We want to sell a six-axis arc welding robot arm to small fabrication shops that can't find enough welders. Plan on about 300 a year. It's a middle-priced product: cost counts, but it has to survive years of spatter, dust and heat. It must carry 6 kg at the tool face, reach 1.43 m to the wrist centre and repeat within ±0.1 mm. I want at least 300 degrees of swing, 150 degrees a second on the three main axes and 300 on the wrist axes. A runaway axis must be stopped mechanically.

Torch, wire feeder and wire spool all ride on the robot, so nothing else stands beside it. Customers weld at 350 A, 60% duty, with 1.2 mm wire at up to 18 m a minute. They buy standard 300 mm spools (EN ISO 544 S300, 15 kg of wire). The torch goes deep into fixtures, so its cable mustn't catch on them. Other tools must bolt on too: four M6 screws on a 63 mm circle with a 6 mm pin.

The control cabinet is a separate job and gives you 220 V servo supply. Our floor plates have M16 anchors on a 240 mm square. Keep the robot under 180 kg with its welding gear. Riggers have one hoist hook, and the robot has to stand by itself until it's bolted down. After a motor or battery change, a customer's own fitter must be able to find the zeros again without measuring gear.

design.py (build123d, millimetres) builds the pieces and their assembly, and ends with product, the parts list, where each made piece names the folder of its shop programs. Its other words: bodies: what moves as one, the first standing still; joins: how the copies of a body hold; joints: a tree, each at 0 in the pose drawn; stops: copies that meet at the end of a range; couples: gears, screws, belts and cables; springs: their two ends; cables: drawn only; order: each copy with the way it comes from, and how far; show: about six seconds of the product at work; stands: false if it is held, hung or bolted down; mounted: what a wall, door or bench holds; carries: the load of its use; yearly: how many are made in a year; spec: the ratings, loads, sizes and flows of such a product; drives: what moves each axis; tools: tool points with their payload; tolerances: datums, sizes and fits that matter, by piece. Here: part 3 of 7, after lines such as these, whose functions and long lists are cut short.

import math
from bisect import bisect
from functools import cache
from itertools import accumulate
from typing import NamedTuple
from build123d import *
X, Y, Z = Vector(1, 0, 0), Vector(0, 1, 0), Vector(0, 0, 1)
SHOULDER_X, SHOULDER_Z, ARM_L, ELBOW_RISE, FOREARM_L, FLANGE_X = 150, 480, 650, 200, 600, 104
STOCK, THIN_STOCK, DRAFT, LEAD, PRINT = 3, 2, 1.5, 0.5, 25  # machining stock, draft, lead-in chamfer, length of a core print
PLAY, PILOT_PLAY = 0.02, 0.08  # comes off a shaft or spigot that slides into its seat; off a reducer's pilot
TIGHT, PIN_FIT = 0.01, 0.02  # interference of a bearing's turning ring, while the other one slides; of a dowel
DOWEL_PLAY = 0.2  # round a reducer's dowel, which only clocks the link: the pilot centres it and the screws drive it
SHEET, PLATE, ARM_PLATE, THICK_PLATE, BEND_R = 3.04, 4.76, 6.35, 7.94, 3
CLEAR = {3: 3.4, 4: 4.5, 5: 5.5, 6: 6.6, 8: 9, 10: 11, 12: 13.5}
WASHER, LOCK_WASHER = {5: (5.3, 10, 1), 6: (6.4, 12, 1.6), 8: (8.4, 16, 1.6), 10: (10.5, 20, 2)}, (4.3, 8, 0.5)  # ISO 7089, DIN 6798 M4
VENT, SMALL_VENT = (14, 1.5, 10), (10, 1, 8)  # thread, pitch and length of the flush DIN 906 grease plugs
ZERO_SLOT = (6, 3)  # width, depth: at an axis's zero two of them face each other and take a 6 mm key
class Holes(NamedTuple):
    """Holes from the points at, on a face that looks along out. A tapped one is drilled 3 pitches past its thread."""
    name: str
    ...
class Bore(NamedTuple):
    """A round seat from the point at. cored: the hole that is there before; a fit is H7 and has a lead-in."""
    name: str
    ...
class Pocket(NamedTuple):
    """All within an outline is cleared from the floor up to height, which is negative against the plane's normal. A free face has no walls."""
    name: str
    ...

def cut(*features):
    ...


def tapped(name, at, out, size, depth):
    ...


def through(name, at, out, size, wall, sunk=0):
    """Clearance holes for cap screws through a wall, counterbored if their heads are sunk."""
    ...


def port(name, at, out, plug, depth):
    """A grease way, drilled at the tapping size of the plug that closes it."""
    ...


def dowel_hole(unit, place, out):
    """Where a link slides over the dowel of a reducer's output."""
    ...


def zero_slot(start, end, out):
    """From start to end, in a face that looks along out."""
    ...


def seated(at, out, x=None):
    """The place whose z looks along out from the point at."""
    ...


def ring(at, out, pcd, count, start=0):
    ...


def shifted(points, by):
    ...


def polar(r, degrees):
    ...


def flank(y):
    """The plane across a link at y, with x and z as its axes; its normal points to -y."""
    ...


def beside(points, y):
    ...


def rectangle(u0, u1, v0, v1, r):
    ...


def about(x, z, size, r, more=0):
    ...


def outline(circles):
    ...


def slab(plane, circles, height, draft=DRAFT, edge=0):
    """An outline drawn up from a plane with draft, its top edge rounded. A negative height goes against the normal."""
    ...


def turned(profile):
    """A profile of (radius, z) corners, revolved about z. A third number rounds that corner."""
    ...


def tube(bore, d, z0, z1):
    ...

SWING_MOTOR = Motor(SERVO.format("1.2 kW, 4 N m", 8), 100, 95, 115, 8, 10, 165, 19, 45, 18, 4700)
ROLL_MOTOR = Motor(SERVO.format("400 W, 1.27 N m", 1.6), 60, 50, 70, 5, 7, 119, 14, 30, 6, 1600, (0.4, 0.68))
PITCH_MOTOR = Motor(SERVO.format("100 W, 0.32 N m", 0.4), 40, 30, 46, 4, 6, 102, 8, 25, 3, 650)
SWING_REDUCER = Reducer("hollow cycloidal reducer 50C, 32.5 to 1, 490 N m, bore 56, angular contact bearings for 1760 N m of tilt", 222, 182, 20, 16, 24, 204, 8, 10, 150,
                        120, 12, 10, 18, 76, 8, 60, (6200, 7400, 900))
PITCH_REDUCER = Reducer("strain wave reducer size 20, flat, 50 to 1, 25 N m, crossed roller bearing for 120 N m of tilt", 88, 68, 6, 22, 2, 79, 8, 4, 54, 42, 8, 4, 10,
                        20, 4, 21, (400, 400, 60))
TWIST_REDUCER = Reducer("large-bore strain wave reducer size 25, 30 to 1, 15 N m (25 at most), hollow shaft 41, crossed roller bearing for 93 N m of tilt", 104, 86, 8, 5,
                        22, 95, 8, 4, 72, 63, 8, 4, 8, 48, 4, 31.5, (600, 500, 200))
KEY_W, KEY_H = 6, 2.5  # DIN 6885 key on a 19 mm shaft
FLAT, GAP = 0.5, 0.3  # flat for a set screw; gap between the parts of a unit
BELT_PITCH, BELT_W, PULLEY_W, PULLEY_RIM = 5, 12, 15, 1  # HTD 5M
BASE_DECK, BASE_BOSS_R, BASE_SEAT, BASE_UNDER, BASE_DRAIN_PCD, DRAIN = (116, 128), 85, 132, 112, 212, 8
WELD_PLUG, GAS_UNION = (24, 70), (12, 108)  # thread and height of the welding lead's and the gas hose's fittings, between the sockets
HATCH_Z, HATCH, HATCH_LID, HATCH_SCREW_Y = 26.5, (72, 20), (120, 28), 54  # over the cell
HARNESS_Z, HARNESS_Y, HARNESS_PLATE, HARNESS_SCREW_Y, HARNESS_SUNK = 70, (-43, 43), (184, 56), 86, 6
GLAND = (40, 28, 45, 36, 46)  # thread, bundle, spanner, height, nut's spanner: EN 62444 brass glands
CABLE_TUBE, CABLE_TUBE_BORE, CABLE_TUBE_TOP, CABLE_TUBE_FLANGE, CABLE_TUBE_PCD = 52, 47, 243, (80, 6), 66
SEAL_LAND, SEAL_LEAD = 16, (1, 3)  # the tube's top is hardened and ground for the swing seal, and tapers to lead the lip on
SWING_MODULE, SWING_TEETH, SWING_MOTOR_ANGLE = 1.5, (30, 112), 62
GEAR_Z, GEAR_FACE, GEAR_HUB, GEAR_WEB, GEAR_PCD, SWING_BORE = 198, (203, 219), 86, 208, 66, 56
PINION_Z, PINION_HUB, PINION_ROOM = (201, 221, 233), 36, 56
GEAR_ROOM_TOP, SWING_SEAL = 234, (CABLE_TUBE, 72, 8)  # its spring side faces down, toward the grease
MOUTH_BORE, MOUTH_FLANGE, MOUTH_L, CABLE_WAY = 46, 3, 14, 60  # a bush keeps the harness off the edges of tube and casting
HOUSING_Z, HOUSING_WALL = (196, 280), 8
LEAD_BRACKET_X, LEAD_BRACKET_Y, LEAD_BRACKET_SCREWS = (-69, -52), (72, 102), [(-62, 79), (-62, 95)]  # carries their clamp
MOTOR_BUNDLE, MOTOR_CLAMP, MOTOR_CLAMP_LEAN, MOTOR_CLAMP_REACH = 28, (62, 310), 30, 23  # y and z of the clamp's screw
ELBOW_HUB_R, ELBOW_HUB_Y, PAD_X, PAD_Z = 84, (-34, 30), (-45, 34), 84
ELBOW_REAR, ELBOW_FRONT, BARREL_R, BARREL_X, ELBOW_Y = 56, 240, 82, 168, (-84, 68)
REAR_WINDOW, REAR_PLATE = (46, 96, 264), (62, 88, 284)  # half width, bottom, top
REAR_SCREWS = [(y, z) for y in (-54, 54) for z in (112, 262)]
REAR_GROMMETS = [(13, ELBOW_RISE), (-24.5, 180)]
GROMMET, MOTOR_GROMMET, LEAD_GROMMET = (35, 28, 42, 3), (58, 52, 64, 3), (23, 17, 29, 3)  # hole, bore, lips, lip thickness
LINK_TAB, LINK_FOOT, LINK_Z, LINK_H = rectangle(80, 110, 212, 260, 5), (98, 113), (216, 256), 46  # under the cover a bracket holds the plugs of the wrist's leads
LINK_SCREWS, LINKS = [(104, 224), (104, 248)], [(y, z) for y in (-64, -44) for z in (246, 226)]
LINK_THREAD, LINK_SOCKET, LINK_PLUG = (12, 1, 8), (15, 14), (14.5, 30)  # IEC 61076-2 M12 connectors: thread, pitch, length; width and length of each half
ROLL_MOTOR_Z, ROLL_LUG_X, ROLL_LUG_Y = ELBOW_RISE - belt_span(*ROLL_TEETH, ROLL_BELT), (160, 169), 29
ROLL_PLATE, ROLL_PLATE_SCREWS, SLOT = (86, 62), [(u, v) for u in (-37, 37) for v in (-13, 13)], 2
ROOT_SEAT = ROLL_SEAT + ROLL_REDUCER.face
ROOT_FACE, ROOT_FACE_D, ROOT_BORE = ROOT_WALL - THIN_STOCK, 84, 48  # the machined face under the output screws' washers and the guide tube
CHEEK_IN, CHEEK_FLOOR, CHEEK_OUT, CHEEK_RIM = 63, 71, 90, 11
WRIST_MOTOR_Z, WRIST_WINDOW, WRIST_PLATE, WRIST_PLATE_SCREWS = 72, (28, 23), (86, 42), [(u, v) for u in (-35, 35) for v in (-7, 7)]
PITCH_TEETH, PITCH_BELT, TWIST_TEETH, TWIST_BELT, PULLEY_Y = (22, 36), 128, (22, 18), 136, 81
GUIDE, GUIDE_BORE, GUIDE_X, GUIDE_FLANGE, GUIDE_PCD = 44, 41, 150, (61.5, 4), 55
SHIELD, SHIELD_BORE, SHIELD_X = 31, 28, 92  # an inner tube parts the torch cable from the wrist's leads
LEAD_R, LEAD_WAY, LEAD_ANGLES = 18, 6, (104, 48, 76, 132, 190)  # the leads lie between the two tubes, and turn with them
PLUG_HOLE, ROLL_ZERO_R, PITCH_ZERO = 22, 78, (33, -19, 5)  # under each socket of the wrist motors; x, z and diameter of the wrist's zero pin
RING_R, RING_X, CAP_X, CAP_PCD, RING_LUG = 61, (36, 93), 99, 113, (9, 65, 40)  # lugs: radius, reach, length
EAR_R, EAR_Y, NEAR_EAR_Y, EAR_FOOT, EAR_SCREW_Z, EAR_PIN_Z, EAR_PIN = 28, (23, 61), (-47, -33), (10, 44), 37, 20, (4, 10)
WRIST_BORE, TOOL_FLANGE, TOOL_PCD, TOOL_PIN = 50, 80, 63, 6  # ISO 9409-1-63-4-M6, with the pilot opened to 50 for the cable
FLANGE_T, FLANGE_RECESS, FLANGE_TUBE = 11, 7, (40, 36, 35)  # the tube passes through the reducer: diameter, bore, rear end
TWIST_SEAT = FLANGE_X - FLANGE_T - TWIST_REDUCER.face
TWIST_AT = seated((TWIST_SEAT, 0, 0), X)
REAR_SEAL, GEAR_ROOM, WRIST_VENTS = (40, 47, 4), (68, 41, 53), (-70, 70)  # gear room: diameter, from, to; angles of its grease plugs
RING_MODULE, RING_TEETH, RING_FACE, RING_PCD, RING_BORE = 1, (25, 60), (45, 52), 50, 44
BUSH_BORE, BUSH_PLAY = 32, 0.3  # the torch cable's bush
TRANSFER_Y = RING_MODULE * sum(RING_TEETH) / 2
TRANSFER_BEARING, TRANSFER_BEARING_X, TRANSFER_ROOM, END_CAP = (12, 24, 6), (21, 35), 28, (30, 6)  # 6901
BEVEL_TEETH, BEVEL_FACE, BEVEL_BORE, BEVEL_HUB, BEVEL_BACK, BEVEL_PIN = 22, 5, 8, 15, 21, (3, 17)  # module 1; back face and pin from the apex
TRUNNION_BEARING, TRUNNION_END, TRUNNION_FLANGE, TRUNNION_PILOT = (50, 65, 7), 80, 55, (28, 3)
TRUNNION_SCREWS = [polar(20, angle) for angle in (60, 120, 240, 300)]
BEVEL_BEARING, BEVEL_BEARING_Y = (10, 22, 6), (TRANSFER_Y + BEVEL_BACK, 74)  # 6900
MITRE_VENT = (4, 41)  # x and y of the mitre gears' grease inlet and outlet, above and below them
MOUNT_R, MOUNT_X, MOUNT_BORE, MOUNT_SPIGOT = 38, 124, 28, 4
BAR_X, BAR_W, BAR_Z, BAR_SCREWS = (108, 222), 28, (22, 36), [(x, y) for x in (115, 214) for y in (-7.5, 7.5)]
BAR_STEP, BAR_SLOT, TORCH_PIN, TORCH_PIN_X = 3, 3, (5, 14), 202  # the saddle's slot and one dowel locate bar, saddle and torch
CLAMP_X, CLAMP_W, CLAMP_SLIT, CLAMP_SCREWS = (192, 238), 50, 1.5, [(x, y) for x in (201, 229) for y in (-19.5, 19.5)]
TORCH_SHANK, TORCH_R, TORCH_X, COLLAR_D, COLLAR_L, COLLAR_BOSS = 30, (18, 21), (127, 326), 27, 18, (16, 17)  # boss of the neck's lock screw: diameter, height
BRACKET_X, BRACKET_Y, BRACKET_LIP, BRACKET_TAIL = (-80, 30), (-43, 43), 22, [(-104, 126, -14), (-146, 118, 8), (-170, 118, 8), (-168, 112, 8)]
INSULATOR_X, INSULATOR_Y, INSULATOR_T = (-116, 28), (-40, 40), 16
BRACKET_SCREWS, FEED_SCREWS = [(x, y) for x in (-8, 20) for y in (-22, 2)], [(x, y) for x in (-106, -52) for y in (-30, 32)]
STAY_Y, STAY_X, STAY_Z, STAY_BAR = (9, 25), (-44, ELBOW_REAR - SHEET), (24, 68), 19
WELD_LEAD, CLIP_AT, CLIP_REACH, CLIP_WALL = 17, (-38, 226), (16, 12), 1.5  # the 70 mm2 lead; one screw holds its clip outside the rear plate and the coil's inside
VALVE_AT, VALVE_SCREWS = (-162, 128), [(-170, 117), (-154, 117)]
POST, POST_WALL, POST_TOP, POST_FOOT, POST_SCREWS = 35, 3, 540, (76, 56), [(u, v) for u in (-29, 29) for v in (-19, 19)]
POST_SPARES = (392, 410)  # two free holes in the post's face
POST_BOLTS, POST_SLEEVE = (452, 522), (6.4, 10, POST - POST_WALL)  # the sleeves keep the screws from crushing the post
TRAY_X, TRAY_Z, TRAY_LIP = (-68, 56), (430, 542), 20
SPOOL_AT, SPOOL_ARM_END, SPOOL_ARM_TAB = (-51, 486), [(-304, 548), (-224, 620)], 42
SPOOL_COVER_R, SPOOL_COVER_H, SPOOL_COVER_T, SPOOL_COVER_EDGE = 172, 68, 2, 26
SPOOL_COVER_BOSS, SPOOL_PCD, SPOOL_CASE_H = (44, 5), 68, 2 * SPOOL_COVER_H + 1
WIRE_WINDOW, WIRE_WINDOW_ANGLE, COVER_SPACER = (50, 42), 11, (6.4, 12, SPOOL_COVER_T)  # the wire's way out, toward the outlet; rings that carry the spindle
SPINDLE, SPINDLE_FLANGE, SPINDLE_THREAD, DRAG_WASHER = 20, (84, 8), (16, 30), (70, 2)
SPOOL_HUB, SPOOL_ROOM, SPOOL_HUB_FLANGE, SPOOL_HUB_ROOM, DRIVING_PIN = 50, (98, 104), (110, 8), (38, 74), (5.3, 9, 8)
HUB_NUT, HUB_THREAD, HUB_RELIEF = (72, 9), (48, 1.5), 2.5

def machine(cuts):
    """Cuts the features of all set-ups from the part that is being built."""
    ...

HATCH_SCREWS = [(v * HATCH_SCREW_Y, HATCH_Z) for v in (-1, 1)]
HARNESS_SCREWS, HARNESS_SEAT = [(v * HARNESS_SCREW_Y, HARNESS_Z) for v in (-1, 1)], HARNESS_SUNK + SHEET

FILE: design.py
@cache
def wrist_body():
    front, rear, (inner, outer) = RING_X[1] + THIN_STOCK, RING_X[0] - THIN_STOCK, EAR_Y
    parting = Plane.YZ.offset(front)
    post = lambda r, length, edge: turned([(0, 0), (r, 0), (r - length * math.tan(math.radians(1)), length, edge), (0, length)])
    with BuildPart() as wrist:
        add(post(RING_R, front - rear, 4).moved(seated((front, 0, 0), -X)))
        for angle in (45, 90, 135, 225, 270, 315):  # lugs
            centre = Vector(0, *polar(RING_LUG[1] - RING_LUG[0], angle))
            add(post(RING_LUG[0], RING_LUG[2], 6).moved(seated(centre + X * front, -X, -centre)))
        ear = slab(parting, rectangle(inner - 2, outer + THIN_STOCK + 2, -EAR_R - 3, EAR_R + 3, 5), EAR_END - STOCK - front, 1)
        add(ear & slab(flank(0), [(0, 0, EAR_R), (front + 20, 0, EAR_R + 6)], -100, 0))
    return wrist.part


@cache
def wrist_room():
    flange, seat, gear = [d / 2 - STOCK for d in (TWIST_REDUCER.od, TWIST_REDUCER.body, GEAR_ROOM[0])]
    return turned([(0, GEAR_ROOM[1] + STOCK), (gear - 1, GEAR_ROOM[1] + STOCK), (gear, GEAR_ROOM[2] + STOCK), (seat - 1, GEAR_ROOM[2] + STOCK), (seat, TWIST_SEAT + STOCK),
                   (flange - 1, TWIST_SEAT + STOCK), (flange, RING_X[1] + THIN_STOCK), (flange - 2, RING_X[1] + PRINT), (0, RING_X[1] + PRINT)]).moved(seated((0, 0, 0), X))


EAR_MID = sum(NEAR_EAR_Y) / 2
EAR_POINTS = [Vector(RING_X[0], EAR_MID, v * EAR_SCREW_Z) for v in (-1, 1)]
EAR_PINS = [Vector(RING_X[0], EAR_MID, v * EAR_PIN_Z) for v in (-1, 1)]
CAP_POINTS = ring((RING_X[1], 0, 0), X, CAP_PCD, 4, 45)
EAR_END, TRANSFER_SHOULDER = 7 - EAR_R, TRANSFER_BEARING_X[1] + TRANSFER_BEARING[2]
SPACER_X = (TRANSFER_BEARING_X[0] + TRANSFER_SHOULDER) / 2
SPACER_HOLE = tapped("spacer screw", [Vector(SPACER_X - 4, TRANSFER_Y, -EAR_R - 2)], -Z, 4, EAR_R + 3.5 - END_CAP[0] / 2)
WRIST_VENT_HOLES = [port("grease way", Vector(sum(GEAR_ROOM[1:]) / 2, 0, 0) + out * (RING_R - 1), out, SMALL_VENT, RING_R - GEAR_ROOM[0] / 2 + 1)
                    for out in (Vector(0, *polar(1, angle)) for angle in WRIST_VENTS)]
WRIST_VENT_HOLES += [port("mitre grease way", Vector(*MITRE_VENT, v * EAR_R), Z * v, SMALL_VENT, EAR_R - END_CAP[0] / 2 + 2) for v in (-1, 1)]
WRIST_DRILLED = [SPACER_HOLE, *(hole for vent in WRIST_VENT_HOLES for hole in vent)]
WRIST_CUTS = dict(
    front=[Pocket("cap face", Plane.YZ.offset(RING_X[1]), rectangle(-68, 70, -70, 70, 3), THIN_STOCK + 3, True),
           Bore("flange room", (RING_X[1], 0, 0), X, TWIST_REDUCER.od + 1, RING_X[1] - TWIST_SEAT, TWIST_REDUCER.body - 10),
           Bore("reducer seat", (TWIST_SEAT, 0, 0), X, TWIST_REDUCER.body, TWIST_SEAT - GEAR_ROOM[2], GEAR_ROOM[0] - 10, True),
           Bore("gear room", (GEAR_ROOM[2], 0, 0), X, GEAR_ROOM[0], GEAR_ROOM[2] - GEAR_ROOM[1]),
           Bore("seal seat", (GEAR_ROOM[1], 0, 0), X, REAR_SEAL[1], REAR_SEAL[2], fit=True),
           Bore("cable bore", (GEAR_ROOM[1] - REAR_SEAL[2], 0, 0), X, REAR_SEAL[0] + 2, 6),
           tapped("reducer screws", TWIST_REDUCER.holes(TWIST_AT), X, TWIST_REDUCER.screw, 10), tapped("cap screws", CAP_POINTS, X, 3, 7)],
    rear=[Pocket("ear face", Plane.YZ.offset(RING_X[0]), rectangle(-66, NEAR_EAR_Y[1] + 8, -58, 58, 9), -THIN_STOCK - 1),
          tapped("ear screws", EAR_POINTS, -X, 5, 12),
          Holes("ear pins", EAR_PINS, -X, EAR_PIN[0] + PLAY, 6, "reamed"),
          Bore("plug face", (EAR_END, TRANSFER_Y, 0), -X, 54, 0, over=8),
          Holes("pinion room", [Vector(EAR_END, TRANSFER_Y, 0)], -X, TRANSFER_ROOM, 0, seat=(TRANSFER_ROOM, GEAR_ROOM[2] + 0.5 - EAR_END)),
          Bore("transfer bore", (EAR_END, TRANSFER_Y, 0), -X, END_CAP[0], TRANSFER_SHOULDER - EAR_END, TRANSFER_ROOM, True)],
    side=[Pocket("trunnion face", flank(EAR_Y[1]), rectangle(-34, RING_X[1] + 4, -38, 38, 3), -THIN_STOCK - 3, True),
          Bore("trunnion seat", (0, EAR_Y[1], 0), Y, TRUNNION_PILOT[0], EAR_Y[1] - TRANSFER_Y - 3, fit=True),
          tapped("trunnion screws", beside(TRUNNION_SCREWS, EAR_Y[1]), Y, 4, 8),
          Holes("zero pin hole", beside([PITCH_ZERO[:2]], EAR_Y[1]), Y, PITCH_ZERO[2], 6, "reamed")])


def make_wrist_housing():
    with BuildPart() as wrist:
        add(wrist_body())
        add(wrist_room(), mode=Mode.SUBTRACT)
        machine(WRIST_CUTS)
        cut(*WRIST_DRILLED)
    return wrist.part


# ================================================================ Turned pieces and gears, each about its own z
def broken(profile, by=LEAD):
    """An anticlockwise profile with its outside corners chamfered."""
    out = []
    for a, b, c in zip(profile[-1:] + profile, profile, profile[1:] + profile[:1]):
        u, v = Vector(b) - Vector(a), Vector(c) - Vector(b)
        square = b[0] > 0 and u.normalized().cross(v.normalized()).Z > 0.9 and min(u.length, v.length) > 2.5 * by
        out += [tuple(p)[:2] for p in (Vector(b) - u.normalized() * by, Vector(b) + v.normalized() * by)] if square else [b]
    return out


def seat_r(bearing):
    return (bearing[0] + TIGHT) / 2


class Gear(NamedTuple):
    """Involute spur teeth, 20 degrees, from z0 to z1, with a tooth on +x."""
    module: float
    teeth: int
    z0: float
    z1: float
    backlash: float = 0.08

    @property
    def tip(self):
        return self.module * (self.teeth / 2 + 1)

    def flank(self):
        """Radius and half angle of a tooth, from the root up."""
        pitch, involute = self.module * self.teeth / 2, lambda t: math.tan(t) - t
        base, root = pitch * math.cos(math.radians(20)), pitch - 1.25 * self.module
        half = lambda r: math.degrees((math.pi * self.module / 2 - self.backlash) / (2 * pitch) + involute(math.radians(20)) - involute(math.acos(min(base / r, 1))))
        low = root + 0.3 * self.module
        return [(root, half(low) + math.degrees(0.2 * self.module / root)), *((r, half(r)) for r in (low, pitch, self.tip))]

    def gaps(self):
        points = lambda side: [polar(r, 180 / self.teeth + side * (180 / self.teeth - a)) for r, a in self.flank()]
        (a, b), far = (points(-1), points(1)), polar(self.tip + 2 * self.module, 180 / self.teeth)
        edges = [Edge.make_line(a[0], b[0]), *(e for p in (a, b) for e in (Edge.make_line(p[0], p[1]), Edge.make_three_point_arc(*p[1:]), Edge.make_line(p[3], far)))]
        gap = Solid.extrude(Face(Wire(edges)).moved(Pos(0, 0, self.z0)), Z * (self.z1 - self.z0))
        return [gap.moved(Rot(0, 0, 360 * k / self.teeth)) for k in range(self.teeth)]


CABLE_TUBE_R, CABLE_TUBE_L = (CABLE_TUBE - PLAY) / 2, CABLE_TUBE_TOP - BASE_UNDER
CABLE_TUBE_PROFILE = [*broken([(CABLE_TUBE_BORE / 2, -CABLE_TUBE_FLANGE[1]), (CABLE_TUBE_FLANGE[0] / 2, -CABLE_TUBE_FLANGE[1]), (CABLE_TUBE_FLANGE[0] / 2, 0),
                               (CABLE_TUBE_BORE / 2, 0)], 1)[:-2],
                      (CABLE_TUBE_R, 0), (CABLE_TUBE_R, CABLE_TUBE_L - SEAL_LEAD[1]), (CABLE_TUBE_R - SEAL_LEAD[0], CABLE_TUBE_L), (CABLE_TUBE_BORE / 2 + LEAD, CABLE_TUBE_L),
                      (CABLE_TUBE_BORE / 2, CABLE_TUBE_L - LEAD)]
CABLE_TUBE_HOLES = through("screws", ring((0, 0, -CABLE_TUBE_FLANGE[1]), Z, CABLE_TUBE_PCD, 3), -Z, 5, CABLE_TUBE_FLANGE[1])


def make_cable_tube():
    with BuildPart() as part:
        add(turned(CABLE_TUBE_PROFILE))
        cut(CABLE_TUBE_HOLES)
    return part.part


MOUTH_R = (MOUTH_BORE / 2, CABLE_TUBE / 2 + 1, CABLE_WAY / 2 - 0.1, SWING_SEAL[1] / 2 - 0.1)
MOUTH_PROFILE = broken([(MOUTH_R[1], 0), (MOUTH_R[3], 0), (MOUTH_R[3], MOUTH_FLANGE), (MOUTH_R[2], MOUTH_FLANGE), (MOUTH_R[2], MOUTH_L), (MOUTH_R[1], MOUTH_L),
                        (MOUTH_R[0] + 1.5, MOUTH_L - 2.5), (MOUTH_R[0], MOUTH_L - 7), (MOUTH_R[0], 2), (MOUTH_R[1], 2)], 0.3)


def make_mouth_bush():  # lies behind the swing seal
    with BuildPart() as bush:
        add(turned(MOUTH_PROFILE))
    return bush.part


CENTRE_GEAR = Gear(SWING_MODULE, SWING_TEETH[1], GEAR_FACE[0] - GEAR_Z, GEAR_FACE[1] - GEAR_Z)
CENTRE_GEAR_PROFILE = broken([(SWING_BORE / 2, 0), (SWING_REDUCER.sleeve / 2, 0), (SWING_REDUCER.sleeve / 2, -2), (GEAR_HUB / 2, -2), (GEAR_HUB / 2, CENTRE_GEAR.z0),
                              (CENTRE_GEAR.tip, CENTRE_GEAR.z0),
                              (CENTRE_GEAR.tip, CENTRE_GEAR.z1), (CENTRE_GEAR.tip - 14, CENTRE_GEAR.z1), (CENTRE_GEAR.tip - 14, GEAR_WEB - GEAR_Z + 2),
                              (SWING_BORE / 2, GEAR_WEB - GEAR_Z + 2)])
CENTRE_GEAR_HOLES = through("screws", ring((0, 0, GEAR_WEB - GEAR_Z + 2), Z, GEAR_PCD, 6), Z, 5, GEAR_WEB - GEAR_Z + 2)


def make_centre_gear():
    with BuildPart() as gear:
        add(turned(CENTRE_GEAR_PROFILE))
        add(CENTRE_GEAR.gaps(), mode=Mode.SUBTRACT)
        cut(CENTRE_GEAR_HOLES)
    return gear.part


SWING_PINION, SWING_PINION_L = Gear(SWING_MODULE, SWING_TEETH[0], 0, PINION_Z[1] - PINION_Z[0]), PINION_Z[2] - PINION_Z[0]
SWING_PINION_PROFILE = broken([(SWING_MOTOR.shaft / 2, 0), (SWING_PINION.tip, 0), (SWING_PINION.tip, SWING_PINION.z1), (PINION_HUB / 2, SWING_PINION.z1),
                               (PINION_HUB / 2, SWING_PINION_L), (SWING_MOTOR.shaft / 2, SWING_PINION_L)])
KEYWAY = SWING_MOTOR.shaft / 2 + KEY_H + 0.3

SWING_PINION_HOLE = tapped("set screw", [Vector(PINION_HUB / 2, 0, SWING_PINION_L - 6)], X, 5, 10)


def make_swing_pinion():
    with BuildPart() as gear:
        add(turned(SWING_PINION_PROFILE))
        add(SWING_PINION.gaps(), mode=Mode.SUBTRACT)
        Box(KEYWAY, KEY_W, SWING_PINION_L, align=(Align.MIN, Align.CENTER, Align.MIN), mode=Mode.SUBTRACT)
        cut(SWING_PINION_HOLE)
    return gear.part


# The guide tube's rear end closes in on the shield tube, and has a notch for each lead. The wrist's leads go through it with their plugs on and are laid into
# the notches; then the shield tube slides in between them, and its flange takes them in slots that are open to the rim.
GUIDE_END, GUIDE_STEP, GUIDE_R = GUIDE_X - ROOT_FACE, ROOT_SEAT + 2 - ROOT_FACE, (GUIDE / 2 - 0.05, ROOT_BORE / 2 - 0.05)
GUIDE_PROFILE = broken([(SHIELD / 2 + 0.05, GUIDE_END), (GUIDE_R[0], GUIDE_END), (GUIDE_R[0], GUIDE_STEP), (GUIDE_R[1], GUIDE_STEP), (GUIDE_R[1], 0), (GUIDE_FLANGE[0] / 2, 0),
                        (GUIDE_FLANGE[0] / 2, GUIDE_FLANGE[1]), (GUIDE_BORE / 2, GUIDE_FLANGE[1]), (GUIDE_BORE / 2, GUIDE_END + 5), (SHIELD / 2 + 0.05, GUIDE_END + 5)])
GUIDE_HOLES = through("screws", ring((0, 0, GUIDE_FLANGE[1]), Z, GUIDE_PCD, 3, -90), Z, 3, GUIDE_FLANGE[1])
GUIDE_NOTCHES = Holes("lead notches", [Vector(*polar(LEAD_R - 0.6, angle), GUIDE_END) for angle in LEAD_ANGLES], -Z, LEAD_WAY, 0, seat=(LEAD_WAY, 5.5))


def make_guide_tube():
    with BuildPart() as part:
        add(turned(GUIDE_PROFILE))
        cut(GUIDE_HOLES, GUIDE_NOTCHES)
    return part.part


SHIELD_END = SHIELD_X - ROOT_FACE - GUIDE_FLANGE[1]
SHIELD_PROFILE = broken([(SHIELD_BORE / 2 + 0.8, SHIELD_END), (SHIELD / 2, SHIELD_END), (SHIELD / 2, 0), (GUIDE_FLANGE[0] / 2, 0), (GUIDE_FLANGE[0] / 2, GUIDE_FLANGE[1]),
                         (SHIELD_BORE / 2 + 0.8, GUIDE_FLANGE[1]), (SHIELD_BORE / 2, 1), (SHIELD_BORE / 2, SHIELD_END + 3)])
SHIELD_SLOTS = [Pocket("lead slot", Plane.XY.offset(-0.5), [(*polar(r, angle), LEAD_WAY / 2) for r in (LEAD_R + 0.6, GUIDE_FLANGE[0] / 2 + 3)], GUIDE_FLANGE[1] + 0.5)
                for angle in LEAD_ANGLES]


def make_shield_tube():
    with BuildPart() as part:
        add(turned(SHIELD_PROFILE))
        cut(GUIDE_HOLES, *SHIELD_SLOTS)
    return part.part


# The wrist's round pieces have their z = 0 at the wrist centre, except the bevel shaft, which has it at the apex of the mitre gears.
FLANGE_REAR, FLANGE_FLOOR, FLANGE_PILOT = FLANGE_X - FLANGE_T, FLANGE_X - FLANGE_RECESS, (TWIST_REDUCER.sleeve - PLAY) / 2 + GAP
TOOL_FLANGE_PROFILE = broken([(FLANGE_TUBE[1] / 2, FLANGE_TUBE[2]), (FLANGE_TUBE[0] / 2, FLANGE_TUBE[2]), (FLANGE_TUBE[0] / 2, FLANGE_REAR - 1.5),
                              (FLANGE_PILOT, FLANGE_REAR - 1.5), (FLANGE_PILOT, FLANGE_REAR), (TOOL_FLANGE / 2, FLANGE_REAR),
                              (TOOL_FLANGE / 2, FLANGE_X), (WRIST_BORE / 2, FLANGE_X), (WRIST_BORE / 2, FLANGE_FLOOR), (FLANGE_TUBE[1] / 2, FLANGE_FLOOR)])
TWIST_OUTPUT_HOLES = through("reducer screws", TWIST_REDUCER.out_holes(Pos(0, 0, TWIST_SEAT), FLANGE_T), Z, TWIST_REDUCER.out_screw, FLANGE_T, 5)
TOOL_HOLES = [TWIST_OUTPUT_HOLES, tapped("tool screws", ring((0, 0, FLANGE_X), Z, TOOL_PCD, 4, 45), Z, 6, FLANGE_T + 2.5),
              Holes("tool pin", ring((0, 0, FLANGE_X), Z, TOOL_PCD, 1, -90), Z, TOOL_PIN - PIN_FIT, TOOL_PIN, "reamed"),
              Holes("dowel hole", [Vector(TWIST_REDUCER.pin_r, 0, FLANGE_X)], Z, TWIST_REDUCER.pin + DOWEL_PLAY, FLANGE_T + 1),
              Pocket("zero notch", Plane.XY.offset(CAP_X - ZERO_SLOT[1]), [(TOOL_FLANGE / 2 + u, 0, ZERO_SLOT[0] / 2) for u in (-1, 7)], FLANGE_X - CAP_X + ZERO_SLOT[1] + 1)]


def make_tool_flange():
    with BuildPart() as flange:
        add(turned(TOOL_FLANGE_PROFILE))
        cut(*TOOL_HOLES)
    return flange.part


RING_GEAR = Gear(RING_MODULE, RING_TEETH[1], *RING_FACE, 0.04)
RING_GEAR_PROFILE = broken(tube(RING_BORE, 2 * RING_GEAR.tip, *RING_FACE), 0.3)
RING_GEAR_HOLES = through("screws", ring((0, 0, RING_FACE[0]), Z, RING_PCD, 6), -Z, 3, RING_FACE[1] - RING_FACE[0])


def make_ring_gear():
    with BuildPart() as gear:
        add(turned(RING_GEAR_PROFILE))
        add(RING_GEAR.gaps(), mode=Mode.SUBTRACT)
        cut(RING_GEAR_HOLES)
    return gear.part


BUSH_X, BUSH_R = (FLANGE_TUBE[2] - 3, FLANGE_FLOOR, FLANGE_X - MOUNT_SPIGOT - BUSH_PLAY), ((FLANGE_TUBE[1] - BUSH_PLAY) / 2, (WRIST_BORE - BUSH_PLAY) / 2)
BUSH_PROFILE = broken([(BUSH_BORE / 2, BUSH_X[0] + 4), (BUSH_BORE / 2 + 1, BUSH_X[0]), (BUSH_R[0], BUSH_X[0]), (BUSH_R[0], BUSH_X[1]), (BUSH_R[1], BUSH_X[1]),
                       (BUSH_R[1], BUSH_X[2]), (BUSH_BORE / 2, BUSH_X[2])])


def make_cable_bush():  # lines the tool flange, and is kept by the torch mount
    with BuildPart() as bush:
        add(turned(BUSH_PROFILE))
    return bush.part


CAP_BORE, CAP_SPIGOT = TOOL_FLANGE + 1, (TWIST_REDUCER.od + 0.8, RING_X[1] - 2)  # the cap keeps spatter from the reducer's bearing and screws
CAP_PROFILE = broken([(CAP_BORE / 2, CAP_SPIGOT[1]), (CAP_SPIGOT[0] / 2, CAP_SPIGOT[1]), (CAP_SPIGOT[0] / 2, RING_X[1]), (RING_R, RING_X[1]), (RING_R, CAP_X),
                      (CAP_BORE / 2, CAP_X)])
CAP_HOLES = through("screws", ring((0, 0, CAP_X), Z, CAP_PCD, 4, 45), Z, 3, CAP_X - RING_X[1], 3)
CAP_CUTS = [CAP_HOLES, zero_slot((CAP_BORE / 2 - 1, 0, CAP_X), (RING_R + 1, 0, CAP_X), Z)]


def make_bearing_cap():
    with BuildPart() as cap:
        add(turned(CAP_PROFILE))
        cut(*CAP_CUTS)
    return cap.part


TRANSFER_PINION, BEVEL_TOE = Gear(RING_MODULE, RING_TEETH[0], *RING_FACE, 0.04), 10
BEVEL_SEAT = [(0, BEVEL_TOE), ((BEVEL_BORE - PLAY) / 2, BEVEL_TOE), ((BEVEL_BORE - PLAY) / 2, BEVEL_BACK + 0.2)]
TRANSFER_PROFILE = broken([*BEVEL_SEAT, (seat_r(TRANSFER_BEARING), BEVEL_BACK + 0.2), (seat_r(TRANSFER_BEARING), TRANSFER_SHOULDER), (7.1, TRANSFER_SHOULDER),
                           (7.1, RING_FACE[0]),
                           (TRANSFER_PINION.tip, RING_FACE[0]), (TRANSFER_PINION.tip, RING_FACE[1]), (0, RING_FACE[1])], 0.3)
BEVEL_PIN_HOLE = Holes("cross pin", [Vector(BEVEL_BORE / 2, 0, BEVEL_PIN[1])], X, BEVEL_PIN[0] - PIN_FIT, BEVEL_BORE + 1, "reamed")


def make_transfer_shaft():
    with BuildPart() as shaft:
        add(turned(TRANSFER_PROFILE))
        add(TRANSFER_PINION.gaps(), mode=Mode.SUBTRACT)
        cut(BEVEL_PIN_HOLE)
    return shaft.part


BEVEL_SHAFT_END = PULLEY_Y + PULLEY_W - TRANSFER_Y
BEVEL_SHAFT_STEP, PULLEY_SEAT = PULLEY_Y - TRANSFER_Y - LEAD, (BEVEL_BEARING[0] - PLAY) / 2  # the outer bearing slides over the pulley's seat
BEVEL_SHAFT_PROFILE = broken([*BEVEL_SEAT, (seat_r(BEVEL_BEARING), BEVEL_BACK + 0.2), (seat_r(BEVEL_BEARING), BEVEL_SHAFT_STEP), (PULLEY_SEAT, BEVEL_SHAFT_STEP),
                              (PULLEY_SEAT, BEVEL_SHAFT_END), (0, BEVEL_SHAFT_END)], 0.3)
BEVEL_SHAFT_FLAT = Pocket("flat", Plane.YZ.offset(BEVEL_BEARING[0] / 2 - FLAT), rectangle(-9, 9, BEVEL_SHAFT_END - PULLEY_W + 2, BEVEL_SHAFT_END + 5, 4), 2)


def make_bevel_shaft():
    with BuildPart() as shaft:
        add(turned(BEVEL_SHAFT_PROFILE))
        cut(BEVEL_SHAFT_FLAT, BEVEL_PIN_HOLE)
    return shaft.part


SPACER_R, SPACER_LAND = ((END_CAP[0] - PLAY) / 2, (TRANSFER_BEARING[1] + PLAY) / 2, TRANSFER_BEARING[1] / 2 - 1.5), (TRANSFER_BEARING_X[0] + TRANSFER_BEARING[2],
        TRANSFER_BEARING_X[1])
SPACER_PROFILE = broken([(SPACER_R[1], TRANSFER_BEARING_X[0]), (SPACER_R[0], TRANSFER_BEARING_X[0]), (SPACER_R[0], TRANSFER_SHOULDER), (SPACER_R[1], TRANSFER_SHOULDER),
                         (SPACER_R[1], SPACER_LAND[1]), (SPACER_R[2], SPACER_LAND[1]), (SPACER_R[2], SPACER_LAND[0]), (SPACER_R[1], SPACER_LAND[0])], 0.3)


def make_bearing_spacer():  # holds both bearings, so that the transfer shaft slides in as a cartridge
    with BuildPart() as spacer:
        add(turned(SPACER_PROFILE))
    return spacer.part


TRUNNION_FOOT, TRUNNION_SHOULDER, TRUNNION_LAND = EAR_Y[1] - TRUNNION_PILOT[1], CHEEK_IN + TRUNNION_BEARING[2], (BEVEL_BEARING_Y[0] + BEVEL_BEARING[2],
        BEVEL_BEARING_Y[1])
TRUNNION_BORE = (BEVEL_BEARING[1] + PLAY) / 2
TRUNNION_PROFILE = broken([(TRUNNION_BORE, TRUNNION_FOOT), ((TRUNNION_PILOT[0] - PLAY) / 2, TRUNNION_FOOT), ((TRUNNION_PILOT[0] - PLAY) / 2, EAR_Y[1]),
                           (seat_r(TRUNNION_BEARING), EAR_Y[1]),
                           (seat_r(TRUNNION_BEARING), TRUNNION_SHOULDER), (TRUNNION_FLANGE / 2, TRUNNION_SHOULDER), (TRUNNION_FLANGE / 2, TRUNNION_END),
                           (TRUNNION_BORE, TRUNNION_END),
                           (TRUNNION_BORE, TRUNNION_LAND[1]), (TRUNNION_BORE - 1.5, TRUNNION_LAND[1]), (TRUNNION_BORE - 1.5, TRUNNION_LAND[0]),
                           (TRUNNION_BORE, TRUNNION_LAND[0])], 0.3)
TRUNNION_HOLES = through("screws", [Vector(*p, TRUNNION_END) for p in TRUNNION_SCREWS], Z, 4, TRUNNION_END - EAR_Y[1], 5)


def make_trunnion():
    with BuildPart() as part:
        add(turned(TRUNNION_PROFILE))
        cut(TRUNNION_HOLES)
    return part.part


MOUNT_PROFILE = broken([(MOUNT_BORE / 2, FLANGE_X - MOUNT_SPIGOT), ((WRIST_BORE - PLAY) / 2, FLANGE_X - MOUNT_SPIGOT), ((WRIST_BORE - PLAY) / 2, FLANGE_X),
                        (MOUNT_R, FLANGE_X), (MOUNT_R, MOUNT_X), (MOUNT_BORE / 2, MOUNT_X)])
MOUNT_HOLES = through("screws", ring((0, 0, MOUNT_X), Z, TOOL_PCD, 4, 45), Z, 6, MOUNT_X - FLANGE_X, 8)
MOUNT_CUTS = dict(front=[MOUNT_HOLES, Holes("tool pin", ring((0, 0, MOUNT_X), Z, TOOL_PCD, 1, -90), Z, TOOL_PIN + 0.1, MOUNT_X - FLANGE_X + 1)],
                  top=[Pocket("slot for the bar", flank(BAR_Z[0]), rectangle(-BAR_W / 2 - PLAY, BAR_W / 2 + PLAY, FLANGE_X - 12, MOUNT_X + 8, 7), BAR_Z[0] - MOUNT_R - 1),
                       tapped("bar screws", [Vector(y, BAR_Z[0], x) for x, y in BAR_SCREWS[:2]], Y, 5, 12)])


def make_torch_mount():
    with BuildPart() as mount:
        add(turned(MOUNT_PROFILE))
        machine(MOUNT_CUTS)
    return mount.part


# The spool's spindle and cover have their z = 0 on the arm's face, its hub and nut on their own end faces.
SPINDLE_FOOT, SPINDLE_END = SPOOL_COVER_T, SPOOL_CASE_H - SPOOL_COVER_T
DRAG_Z, SPINDLE_STEP = SPINDLE_FOOT + SPINDLE_FLANGE[1], SPINDLE_END - SPINDLE_THREAD[1]
HUB_Z, HUB_SHOULDER = DRAG_Z + DRAG_WASHER[1], SPOOL_HUB_FLANGE[1] + SPOOL_ROOM[0]
SPINDLE_RELIEF, HUB_END = (SPINDLE_THREAD[0] - 3, 3), SPOOL_HUB_FLANGE[1] + SPOOL_ROOM[1] + HUB_NUT[1]


def threaded_end(d, shoulder, end, relief):
    """The corners of a male thread that stands on a shoulder; relief is its groove's diameter and width."""
    groove = [(relief[0] / 2, shoulder), (relief[0] / 2, shoulder + relief[1]), (d / 2, shoulder + relief[1])] if relief else [(d / 2, shoulder)]
    return [*groove, (d / 2, end - 1), (d / 2 - 1, end)]


def spindle_profile(relief=SPINDLE_RELIEF):
    r = SPINDLE / 2 - 0.03
    return [*broken([(0, SPINDLE_FOOT), (SPINDLE_FLANGE[0] / 2, SPINDLE_FOOT), (SPINDLE_FLANGE[0] / 2, DRAG_Z), (r, DRAG_Z), (r, SPINDLE_STEP), (0, SPINDLE_STEP)])[:-1],
            *threaded_end(SPINDLE_THREAD[0], SPINDLE_STEP, SPINDLE_END, relief), (0, SPINDLE_END)]


SPINDLE_HOLES = [tapped("arm screws", ring((0, 0, SPINDLE_FOOT), Z, SPOOL_PCD, 4, 45), -Z, 6, SPINDLE_FLANGE[1] + 2),
                 tapped("knob", [Vector(0, 0, SPINDLE_END)], Z, 8, 16)]


def make_spool_spindle():
    with BuildPart() as spindle:
        add(turned(spindle_profile()))
        cut(*SPINDLE_HOLES)
    return spindle.part


def hub_profile(relief=(HUB_THREAD[0] - 2.2, HUB_RELIEF)):
    (room, floor), bore = SPOOL_HUB_ROOM, SPINDLE / 2 + 0.1
    foot = broken([(room / 2, floor), (bore, floor), (bore, 0), (SPOOL_HUB_FLANGE[0] / 2, 0), (SPOOL_HUB_FLANGE[0] / 2, SPOOL_HUB_FLANGE[1]),
                   (SPOOL_HUB / 2, SPOOL_HUB_FLANGE[1]), (SPOOL_HUB / 2, HUB_SHOULDER), (0, HUB_SHOULDER)])[:-1]
    return [*foot, *threaded_end(HUB_THREAD[0], HUB_SHOULDER, HUB_END, relief), (room / 2 + LEAD, HUB_END), (room / 2, HUB_END - LEAD)]


HUB_HOLE = tapped("driving pin", [Vector(0, 44.5, SPOOL_HUB_FLANGE[1])], Z, 5, SPOOL_HUB_FLANGE[1] + 2)  # the spool's driving hole lies 44.5 from its axis


def make_spool_hub():
    with BuildPart() as hub:
        add(turned(hub_profile()))
        cut(HUB_HOLE)
    return hub.part


def hub_nut_profile(bore=HUB_THREAD[0]):
    (d, height), mouth = HUB_NUT, HUB_THREAD[0] / 2 + 0.3
    return broken([(bore / 2, mouth - bore / 2), (mouth, 0), (d / 2, 0), (d / 2, height), (mouth, height), (bore / 2, height - mouth + bore / 2)])


def make_hub_nut():  # knurled, clamps the spool against the hub's flange
    with BuildPart() as nut:
        add(turned(hub_nut_profile()))
    return nut.part


def spool_cover_skin(t):
    """The cover's section from the axis to the rim, t inside its outer face."""
    (boss, rise), wall = SPOOL_COVER_BOSS, SPOOL_COVER_R - t
    return [(0, t), (boss - t / 4, t), (boss + 2 * rise - t / 4, rise + t), (wall - 4, rise + t, SPOOL_COVER_EDGE - t), (wall, SPOOL_COVER_H)]


SPOOL_COVER_HOLES = [Holes("spacers", ring((0, 0, 0), Z, SPOOL_PCD, 4, 45), -Z, COVER_SPACER[1] + 0.5, SPOOL_COVER_T + 0.5),
                     through("knob", [Vector(0, 0, 0)], -Z, 8, SPOOL_COVER_T)]
SPOOL_COVER_WINDOW = Pocket("wire window", Plane(Pos(0, 0, SPOOL_COVER_H - WIRE_WINDOW[1]) * Rot(0, 0, WIRE_WINDOW_ANGLE)),
                            about(SPOOL_COVER_R - 2, 0, (32, WIRE_WINDOW[0]), 9), WIRE_WINDOW[1] + 1)


def make_spool_cover():
    with BuildPart() as cover:
        add(turned([*spool_cover_skin(0), *spool_cover_skin(SPOOL_COVER_T)[::-1]]))
        cut(*SPOOL_COVER_HOLES, SPOOL_COVER_WINDOW)
    return cover.part


# ================================================================ Milled pieces: an outline from plate, then its features
NEAR_EAR_T = NEAR_EAR_Y[1] - NEAR_EAR_Y[0]
NEAR_EAR = [(RING_X[0] - EAR_FOOT[0] + 2, -EAR_FOOT[1] + 2, 2), (RING_X[0] - 1, -EAR_FOOT[1] + 1, 1), (RING_X[0] - 1, EAR_FOOT[1] - 1, 1),
            (RING_X[0] - EAR_FOOT[0] + 2, EAR_FOOT[1] - 2, 2),
            (RING_X[0] - EAR_FOOT[0] - 4, EAR_R + 4, -4), (0, 0, EAR_R + 2), (RING_X[0] - EAR_FOOT[0] - 4, -EAR_R - 4, -4)]
NEAR_EAR_HOLES = through("reducer screws", ring((0, 0, 0), Z, PITCH_REDUCER.out_pcd, PITCH_REDUCER.out_count, 180 / PITCH_REDUCER.out_count), -Z, PITCH_REDUCER.out_screw,
                         NEAR_EAR_T - 2)
NEAR_EAR_FOOT_HOLES = through("housing screws", [Vector(RING_X[0] - EAR_FOOT[0], v * EAR_SCREW_Z, NEAR_EAR_T / 2) for v in (-1, 1)], -X, 5, EAR_FOOT[0])
NEAR_EAR_CUTS = dict(top=[Bore("reducer seat", (0, 0, NEAR_EAR_T), Z, PITCH_REDUCER.output, 2, fit=True),
                          dowel_hole(PITCH_REDUCER, seated((0, 0, NEAR_EAR_T - 2 + PITCH_REDUCER.face), -Z), Z)], under=[NEAR_EAR_HOLES],
                     foot=[Holes("pins", [Vector(RING_X[0], v * EAR_PIN_Z, NEAR_EAR_T / 2) for v in (-1, 1)], X, EAR_PIN[0] - PIN_FIT, 5, "reamed"),
                           through("housing screws", shifted(NEAR_EAR_FOOT_HOLES.at, X * EAR_FOOT[0]), X, 5, EAR_FOOT[0])])


def make_wrist_ear():
    with BuildPart() as ear:
        extrude(outline(NEAR_EAR), NEAR_EAR_T, dir=Z)
        machine(NEAR_EAR_CUTS)
    return ear.part


BAR, BAR_T = rectangle(*BAR_X, -BAR_W / 2, BAR_W / 2, 2), BAR_Z[1] - BAR_Z[0]
BAR_HOLES = through("screws", [Vector(x, y, BAR_T) for x, y in BAR_SCREWS], Z, 5, BAR_T, 5)
BAR_CUTS = [Pocket("step", Plane.XY.offset(BAR_T - BAR_STEP), rectangle(CLAMP_X[0], BAR_X[1] + 10, -BAR_W, BAR_W, 7), BAR_STEP + 1), BAR_HOLES,
            Holes("dowel hole", [Vector(TORCH_PIN_X, 0, BAR_T - BAR_STEP)], Z, TORCH_PIN[0] + PLAY, BAR_T - BAR_STEP + 1, "reamed")]


def make_torch_bar():
    with BuildPart() as bar:
        extrude(outline(BAR), BAR_T, dir=Z)
        cut(*BAR_CUTS)
    return bar.part


# A clamp half stands on its end: x across the torch, y away from the slit, z along the torch.
CLAMP_L, CLAMP_H = CLAMP_X[1] - CLAMP_X[0], BAR_Z[0]
CLAMP_HALF, SADDLE = [rectangle(-CLAMP_W / 2, CLAMP_W / 2, CLAMP_SLIT / 2, height, 1.5) for height in (CLAMP_H, CLAMP_H + BAR_SLOT)]
CLAMP_SEAT = Bore("torch seat", (0, 0, CLAMP_L), Z, TORCH_SHANK, CLAMP_L + 1)
clamp_points = lambda points, y: [Vector(u, y, x - CLAMP_X[0]) for x, u in points]
CLAMP_CAP_HOLES = through("clamp screws", clamp_points(CLAMP_SCREWS, CLAMP_H), Y, 5, CLAMP_H)
SADDLE_CUTS = dict(top=[CLAMP_SEAT], slit=[tapped("clamp screws", clamp_points(CLAMP_SCREWS, CLAMP_SLIT / 2), -Y, 5, 14)],
                   back=[Pocket("slot for the bar", flank(CLAMP_H), rectangle(-BAR_W / 2 - PLAY, BAR_W / 2 + PLAY, -8, CLAMP_L + 8, 7), -BAR_SLOT - 1),
                         tapped("bar screws", clamp_points(BAR_SCREWS[2:], CLAMP_H), Y, 5, 12),
                         Holes("dowel", clamp_points([(TORCH_PIN_X, 0)], CLAMP_H), Y, TORCH_PIN[0] - PIN_FIT, CLAMP_H - TORCH_SHANK / 2 + 1, "reamed")])
CLAMP_CAP_CUTS = dict(top=[CLAMP_SEAT], back=[CLAMP_CAP_HOLES])


def make_torch_saddle():
    with BuildPart() as half:
        extrude(outline(SADDLE), CLAMP_L, dir=Z)
        machine(SADDLE_CUTS)
    return half.part


def make_torch_clamp_cap():
    with BuildPart() as half:
        extrude(outline(CLAMP_HALF), CLAMP_L, dir=Z)
        machine(CLAMP_CAP_CUTS)
    return half.part


INSULATOR = rectangle(*INSULATOR_X, *INSULATOR_Y, 6)
INSULATOR_HOLES = through("bracket screws", [Vector(x, y, INSULATOR_T) for x, y in BRACKET_SCREWS], Z, 6, INSULATOR_T)._replace(seat=(WASHER[6][1] + 1, 8))
FEED_HOLES = through("feeder screws", [Vector(x, y, 0) for x, y in FEED_SCREWS], -Z, 6, INSULATOR_T)._replace(seat=(WASHER[6][1] + 1, 11))  # these are live: 3.4 of air to the bracket
INSULATOR_CUTS = dict(top=[INSULATOR_HOLES], under=[FEED_HOLES])


def make_feeder_insulator():
    with BuildPart() as block:
        extrude(outline(INSULATOR), INSULATOR_T, dir=Z)
        machine(INSULATOR_CUTS)
    return block.part


STAY_T, (STAY_REAR, STAY_FRONT), (STAY_LOW, STAY_TOP) = STAY_Y[1] - STAY_Y[0], STAY_X, STAY_Z
STAY = [(STAY_REAR + 1, STAY_LOW + 1, 1), (STAY_REAR + STAY_BAR - 1, STAY_LOW + 1, 1), (STAY_REAR + STAY_BAR + 6, STAY_TOP - STAY_BAR - 6, -6),
        (STAY_FRONT - STAY_BAR - 6, STAY_TOP - STAY_BAR - 6, -6),
        (STAY_FRONT - STAY_BAR + 1, STAY_LOW + 1, 1), (STAY_FRONT - 1, STAY_LOW + 1, 1), (STAY_FRONT - 1, STAY_TOP - 1, 1), (STAY_REAR + 2, STAY_TOP - 2, 2)]
STAY_HOLE = through("feeder screw", [Vector(STAY_REAR + STAY_BAR / 2, STAY_TOP, STAY_T / 2)], Y, 5, STAY_TOP - STAY_LOW, 12)
STAY_SCREW_Z = (STAY_LOW + 12, STAY_TOP - 9)
STAY_CUTS = dict(back=[STAY_HOLE], foot=[tapped("plate screws", [Vector(STAY_FRONT, z, STAY_T / 2) for z in STAY_SCREW_Z], X, 5, 14)])


def make_feeder_stay():
    with BuildPart() as stay:
        extrude(outline(STAY), STAY_T, dir=Z)
        machine(STAY_CUTS)
    return stay.part


POST_FOOT_TOP = HOUSING_Z[1] + THICK_PLATE
POST_L = POST_TOP - POST_FOOT_TOP
POST_POINTS_NEAR = [Vector(0, -POST / 2, z - POST_FOOT_TOP) for z in POST_BOLTS]
POST_HOLES = [through("arm screws", POST_POINTS_NEAR, -Y, 6, POST), Holes("sleeves", POST_POINTS_NEAR, -Y, POST_SLEEVE[1] + 0.2, POST_WALL + 0.5),
              through("free holes", [Vector(0, -POST / 2, z - POST_FOOT_TOP) for z in POST_SPARES], -Y, 6, POST_WALL)]


def make_spool_post():
    with BuildPart() as post:
        with BuildSketch():
            RectangleRounded(POST, POST, POST_WALL + 1)
            RectangleRounded(POST - 2 * POST_WALL, POST - 2 * POST_WALL, 1, mode=Mode.SUBTRACT)
        extrude(amount=POST_L)
        cut(*POST_HOLES)
    return post.part


# ================================================================ Sheet pieces
class Flange(NamedTuple):
    """Folded up square along the base's edge from start to end. Its outline and cuts are measured along that edge and up from the bend."""
    start: tuple
    end: tuple
    circles: list
    cuts: list = []


class Sheet(NamedTuple):
    t: float
    circles: list
    cuts: list
    flanges: list = []
    taps: list = []

    @property
    def radius(self):
        return BEND_R if self.t <= SHEET else round(1.4 * self.t)


def holes_at(points, d):
    return [[(u, v, d / 2)] for u, v in points]


def slots_at(points, d, du, dv):
    return [[(u - du, v - dv, d / 2), (u + du, v + dv, d / 2)] for u, v in points]


def lip(start, end, height, cuts=[], r=5):
    length = math.dist(start, end)
    return Flange(start, end, [(0, 0, 0), (length, 0, 0), (length - r, height - r, r), (r, height - r, r)], cuts)


def pierced(circles, cuts):
    return Face(outline(circles).outer_wire(), [outline(c).outer_wire() for c in cuts])


def folded(sheet):
    t, r = sheet.t, sheet.radius
    with BuildPart() as part:
        extrude(pierced(sheet.circles, sheet.cuts), t, dir=Z)
        for flange in sheet.flanges:
            start, along = Vector(flange.start), Vector(flange.end) - Vector(flange.start)
            out = along.normalized().cross(Z)
            edge = Face(Wire.make_polygon([start, start + along, start + along + Z * t, start + Z * t]))
            revolve(edge, Axis(start + Z * (t + r), -along), 90)
            extrude(Plane(start + out * r + Z * (t + r), x_dir=along, z_dir=out) * pierced(flange.circles, flange.cuts), t, dir=out)
        cut(*sheet.taps)
    return part.part


def motor_plate(motor, size, r, screws, slot):
    return Sheet(PLATE, about(0, 0, size, r), [[(0, 0, motor.pilot / 2 + 0.1)], *slots_at(screws, CLEAR[4], *slot)],
                 taps=[tapped("motor screws", motor.holes(Location(), PLATE), Z, motor.screw, PLATE + 2)])


ROLL_MOTOR_PLATE = motor_plate(ROLL_MOTOR, ROLL_PLATE, 10, ROLL_PLATE_SCREWS, (0, SLOT))
WRIST_MOTOR_PLATE = motor_plate(PITCH_MOTOR, WRIST_PLATE, 12, WRIST_PLATE_SCREWS, (SLOT, 0))
STAY_SCREWS = [(sum(STAY_Y) / 2, ELBOW_RISE + z) for z in STAY_SCREW_Z]
REAR_COVER = Sheet(SHEET, rectangle(-REAR_PLATE[0], REAR_PLATE[0], *REAR_PLATE[1:], 14),
                   holes_at(REAR_SCREWS + STAY_SCREWS, CLEAR[5]) + holes_at(REAR_GROMMETS, GROMMET[0]) + holes_at([(0, ROLL_MOTOR_Z)], MOTOR_GROMMET[0])
                   + holes_at([CLIP_AT], CLEAR[4]))
GLAND_POINTS = [(-y, HARNESS_Z) for y in HARNESS_Y]
HARNESS_HOLDER = Sheet(SHEET, about(0, HARNESS_Z, HARNESS_PLATE, 10),
                       holes_at(HARNESS_SCREWS, CLEAR[5]) + holes_at(GLAND_POINTS, GLAND[0] + 0.5)
                       + holes_at([(0, WELD_PLUG[1])], LEAD_GROMMET[0]))
BATTERY_LID = Sheet(SHEET, about(0, HATCH_Z, HATCH_LID, 6), holes_at(HATCH_SCREWS, CLEAR[4]))
LEAD_BRACKET_FACE, LEAD_BRACKET_BEND = LEAD_BRACKET_X[1] + BEND_R + SHEET, HOUSING_Z[1] + SHEET + BEND_R
LEAD_BRACKET_L, LEAD_BRACKET_EAR = LEAD_BRACKET_Y[1] - LEAD_BRACKET_Y[0], (MOTOR_CLAMP[0] - LEAD_BRACKET_Y[0], MOTOR_CLAMP[1] - LEAD_BRACKET_BEND)
LEAD_BRACKET = Sheet(SHEET, rectangle(*LEAD_BRACKET_X, *LEAD_BRACKET_Y, 0), holes_at(LEAD_BRACKET_SCREWS, CLEAR[5]),
                     [Flange(*[(LEAD_BRACKET_X[1], y) for y in LEAD_BRACKET_Y],
                             [(0, 0, 0), (LEAD_BRACKET_L, 0, 0), (LEAD_BRACKET_L - 5, 16, 5), (*LEAD_BRACKET_EAR, 10), (-4, 8, -4)])],
                     [tapped("clamp screw", [Vector(LEAD_BRACKET_FACE, MOTOR_CLAMP[0], MOTOR_CLAMP[1] - HOUSING_Z[1])], X, 5, SHEET + 2)])
LINK_FACE, LINK_FOOT_Y = LINK_FOOT[1] + BEND_R + SHEET, ELBOW_Y[0] - SHEET  # the connector bracket's y is the elbow's -z

LINK_HOLES = Holes("sockets", [Vector(LINK_FACE, -z, y - LINK_FOOT_Y) for y, z in LINKS], X, LINK_THREAD[0], SHEET + 2, "tapped", pitch=LINK_THREAD[1])
CONNECTOR_BRACKET = Sheet(SHEET, rectangle(*LINK_FOOT, -LINK_Z[1], -LINK_Z[0], 0), holes_at([(x, -z) for x, z in LINK_SCREWS], CLEAR[4]),
                          [lip(*[(LINK_FOOT[1], -z) for z in LINK_Z[::-1]], LINK_H, r=9)], [LINK_HOLES])
POST_PLATE = Sheet(THICK_PLATE, about(0, 0, POST_FOOT, 8), holes_at(POST_SCREWS, CLEAR[6]))
BRACKET_BEND, WEB_Y = PAD_Z + SHEET + BEND_R, BRACKET_Y[0] - BEND_R - SHEET
on_web = lambda circles: [(x - BRACKET_X[0], z - BRACKET_BEND, r) for x, z, r in circles]
FEEDER_BRACKET = Sheet(SHEET, rectangle(*BRACKET_X, *BRACKET_Y, 0), holes_at(BRACKET_SCREWS, CLEAR[6]), [
    Flange((BRACKET_X[0], BRACKET_Y[0]), (BRACKET_X[1], BRACKET_Y[0]),
           on_web([(BRACKET_X[0], BRACKET_BEND, 0), (BRACKET_X[1], BRACKET_BEND, 0), (BRACKET_X[1] - 8, BRACKET_BEND + BRACKET_LIP - 8, 8), *BRACKET_TAIL]),
           [on_web(c) for c in holes_at(VALVE_SCREWS, CLEAR[4])]),
    lip((BRACKET_X[1], BRACKET_Y[1]), (BRACKET_X[0], BRACKET_Y[1]), BRACKET_LIP)])
TRAY_CORNERS = [(TRAY_X[0], TRAY_Z[0]), (TRAY_X[1], TRAY_Z[0]), (TRAY_X[1], TRAY_Z[1]), (TRAY_X[0], TRAY_Z[1])]
SPOOL_TRAY = Sheet(SHEET, rectangle(*TRAY_X, *TRAY_Z, 0), holes_at([(0, z) for z in POST_BOLTS], CLEAR[6]) + holes_at([(SPOOL_AT[0], SPOOL_AT[1] + 4)], CLEAR[8]),
                   [lip(a, b, TRAY_LIP) for a, b in zip(TRAY_CORNERS, TRAY_CORNERS[1:] + TRAY_CORNERS[:1])])
ARM_END, SPOOL_UV, OUTLET = [(-x, z) for x, z in SPOOL_ARM_END], (-SPOOL_AT[0], SPOOL_AT[1]), (12, 22)  # the arm is drawn from its far side; outlet: thread, height on the tab
SPOOL_SCREWS = [(p.X, p.Y) for p in ring((*SPOOL_UV, 0), Z, SPOOL_PCD, 4, 45)]
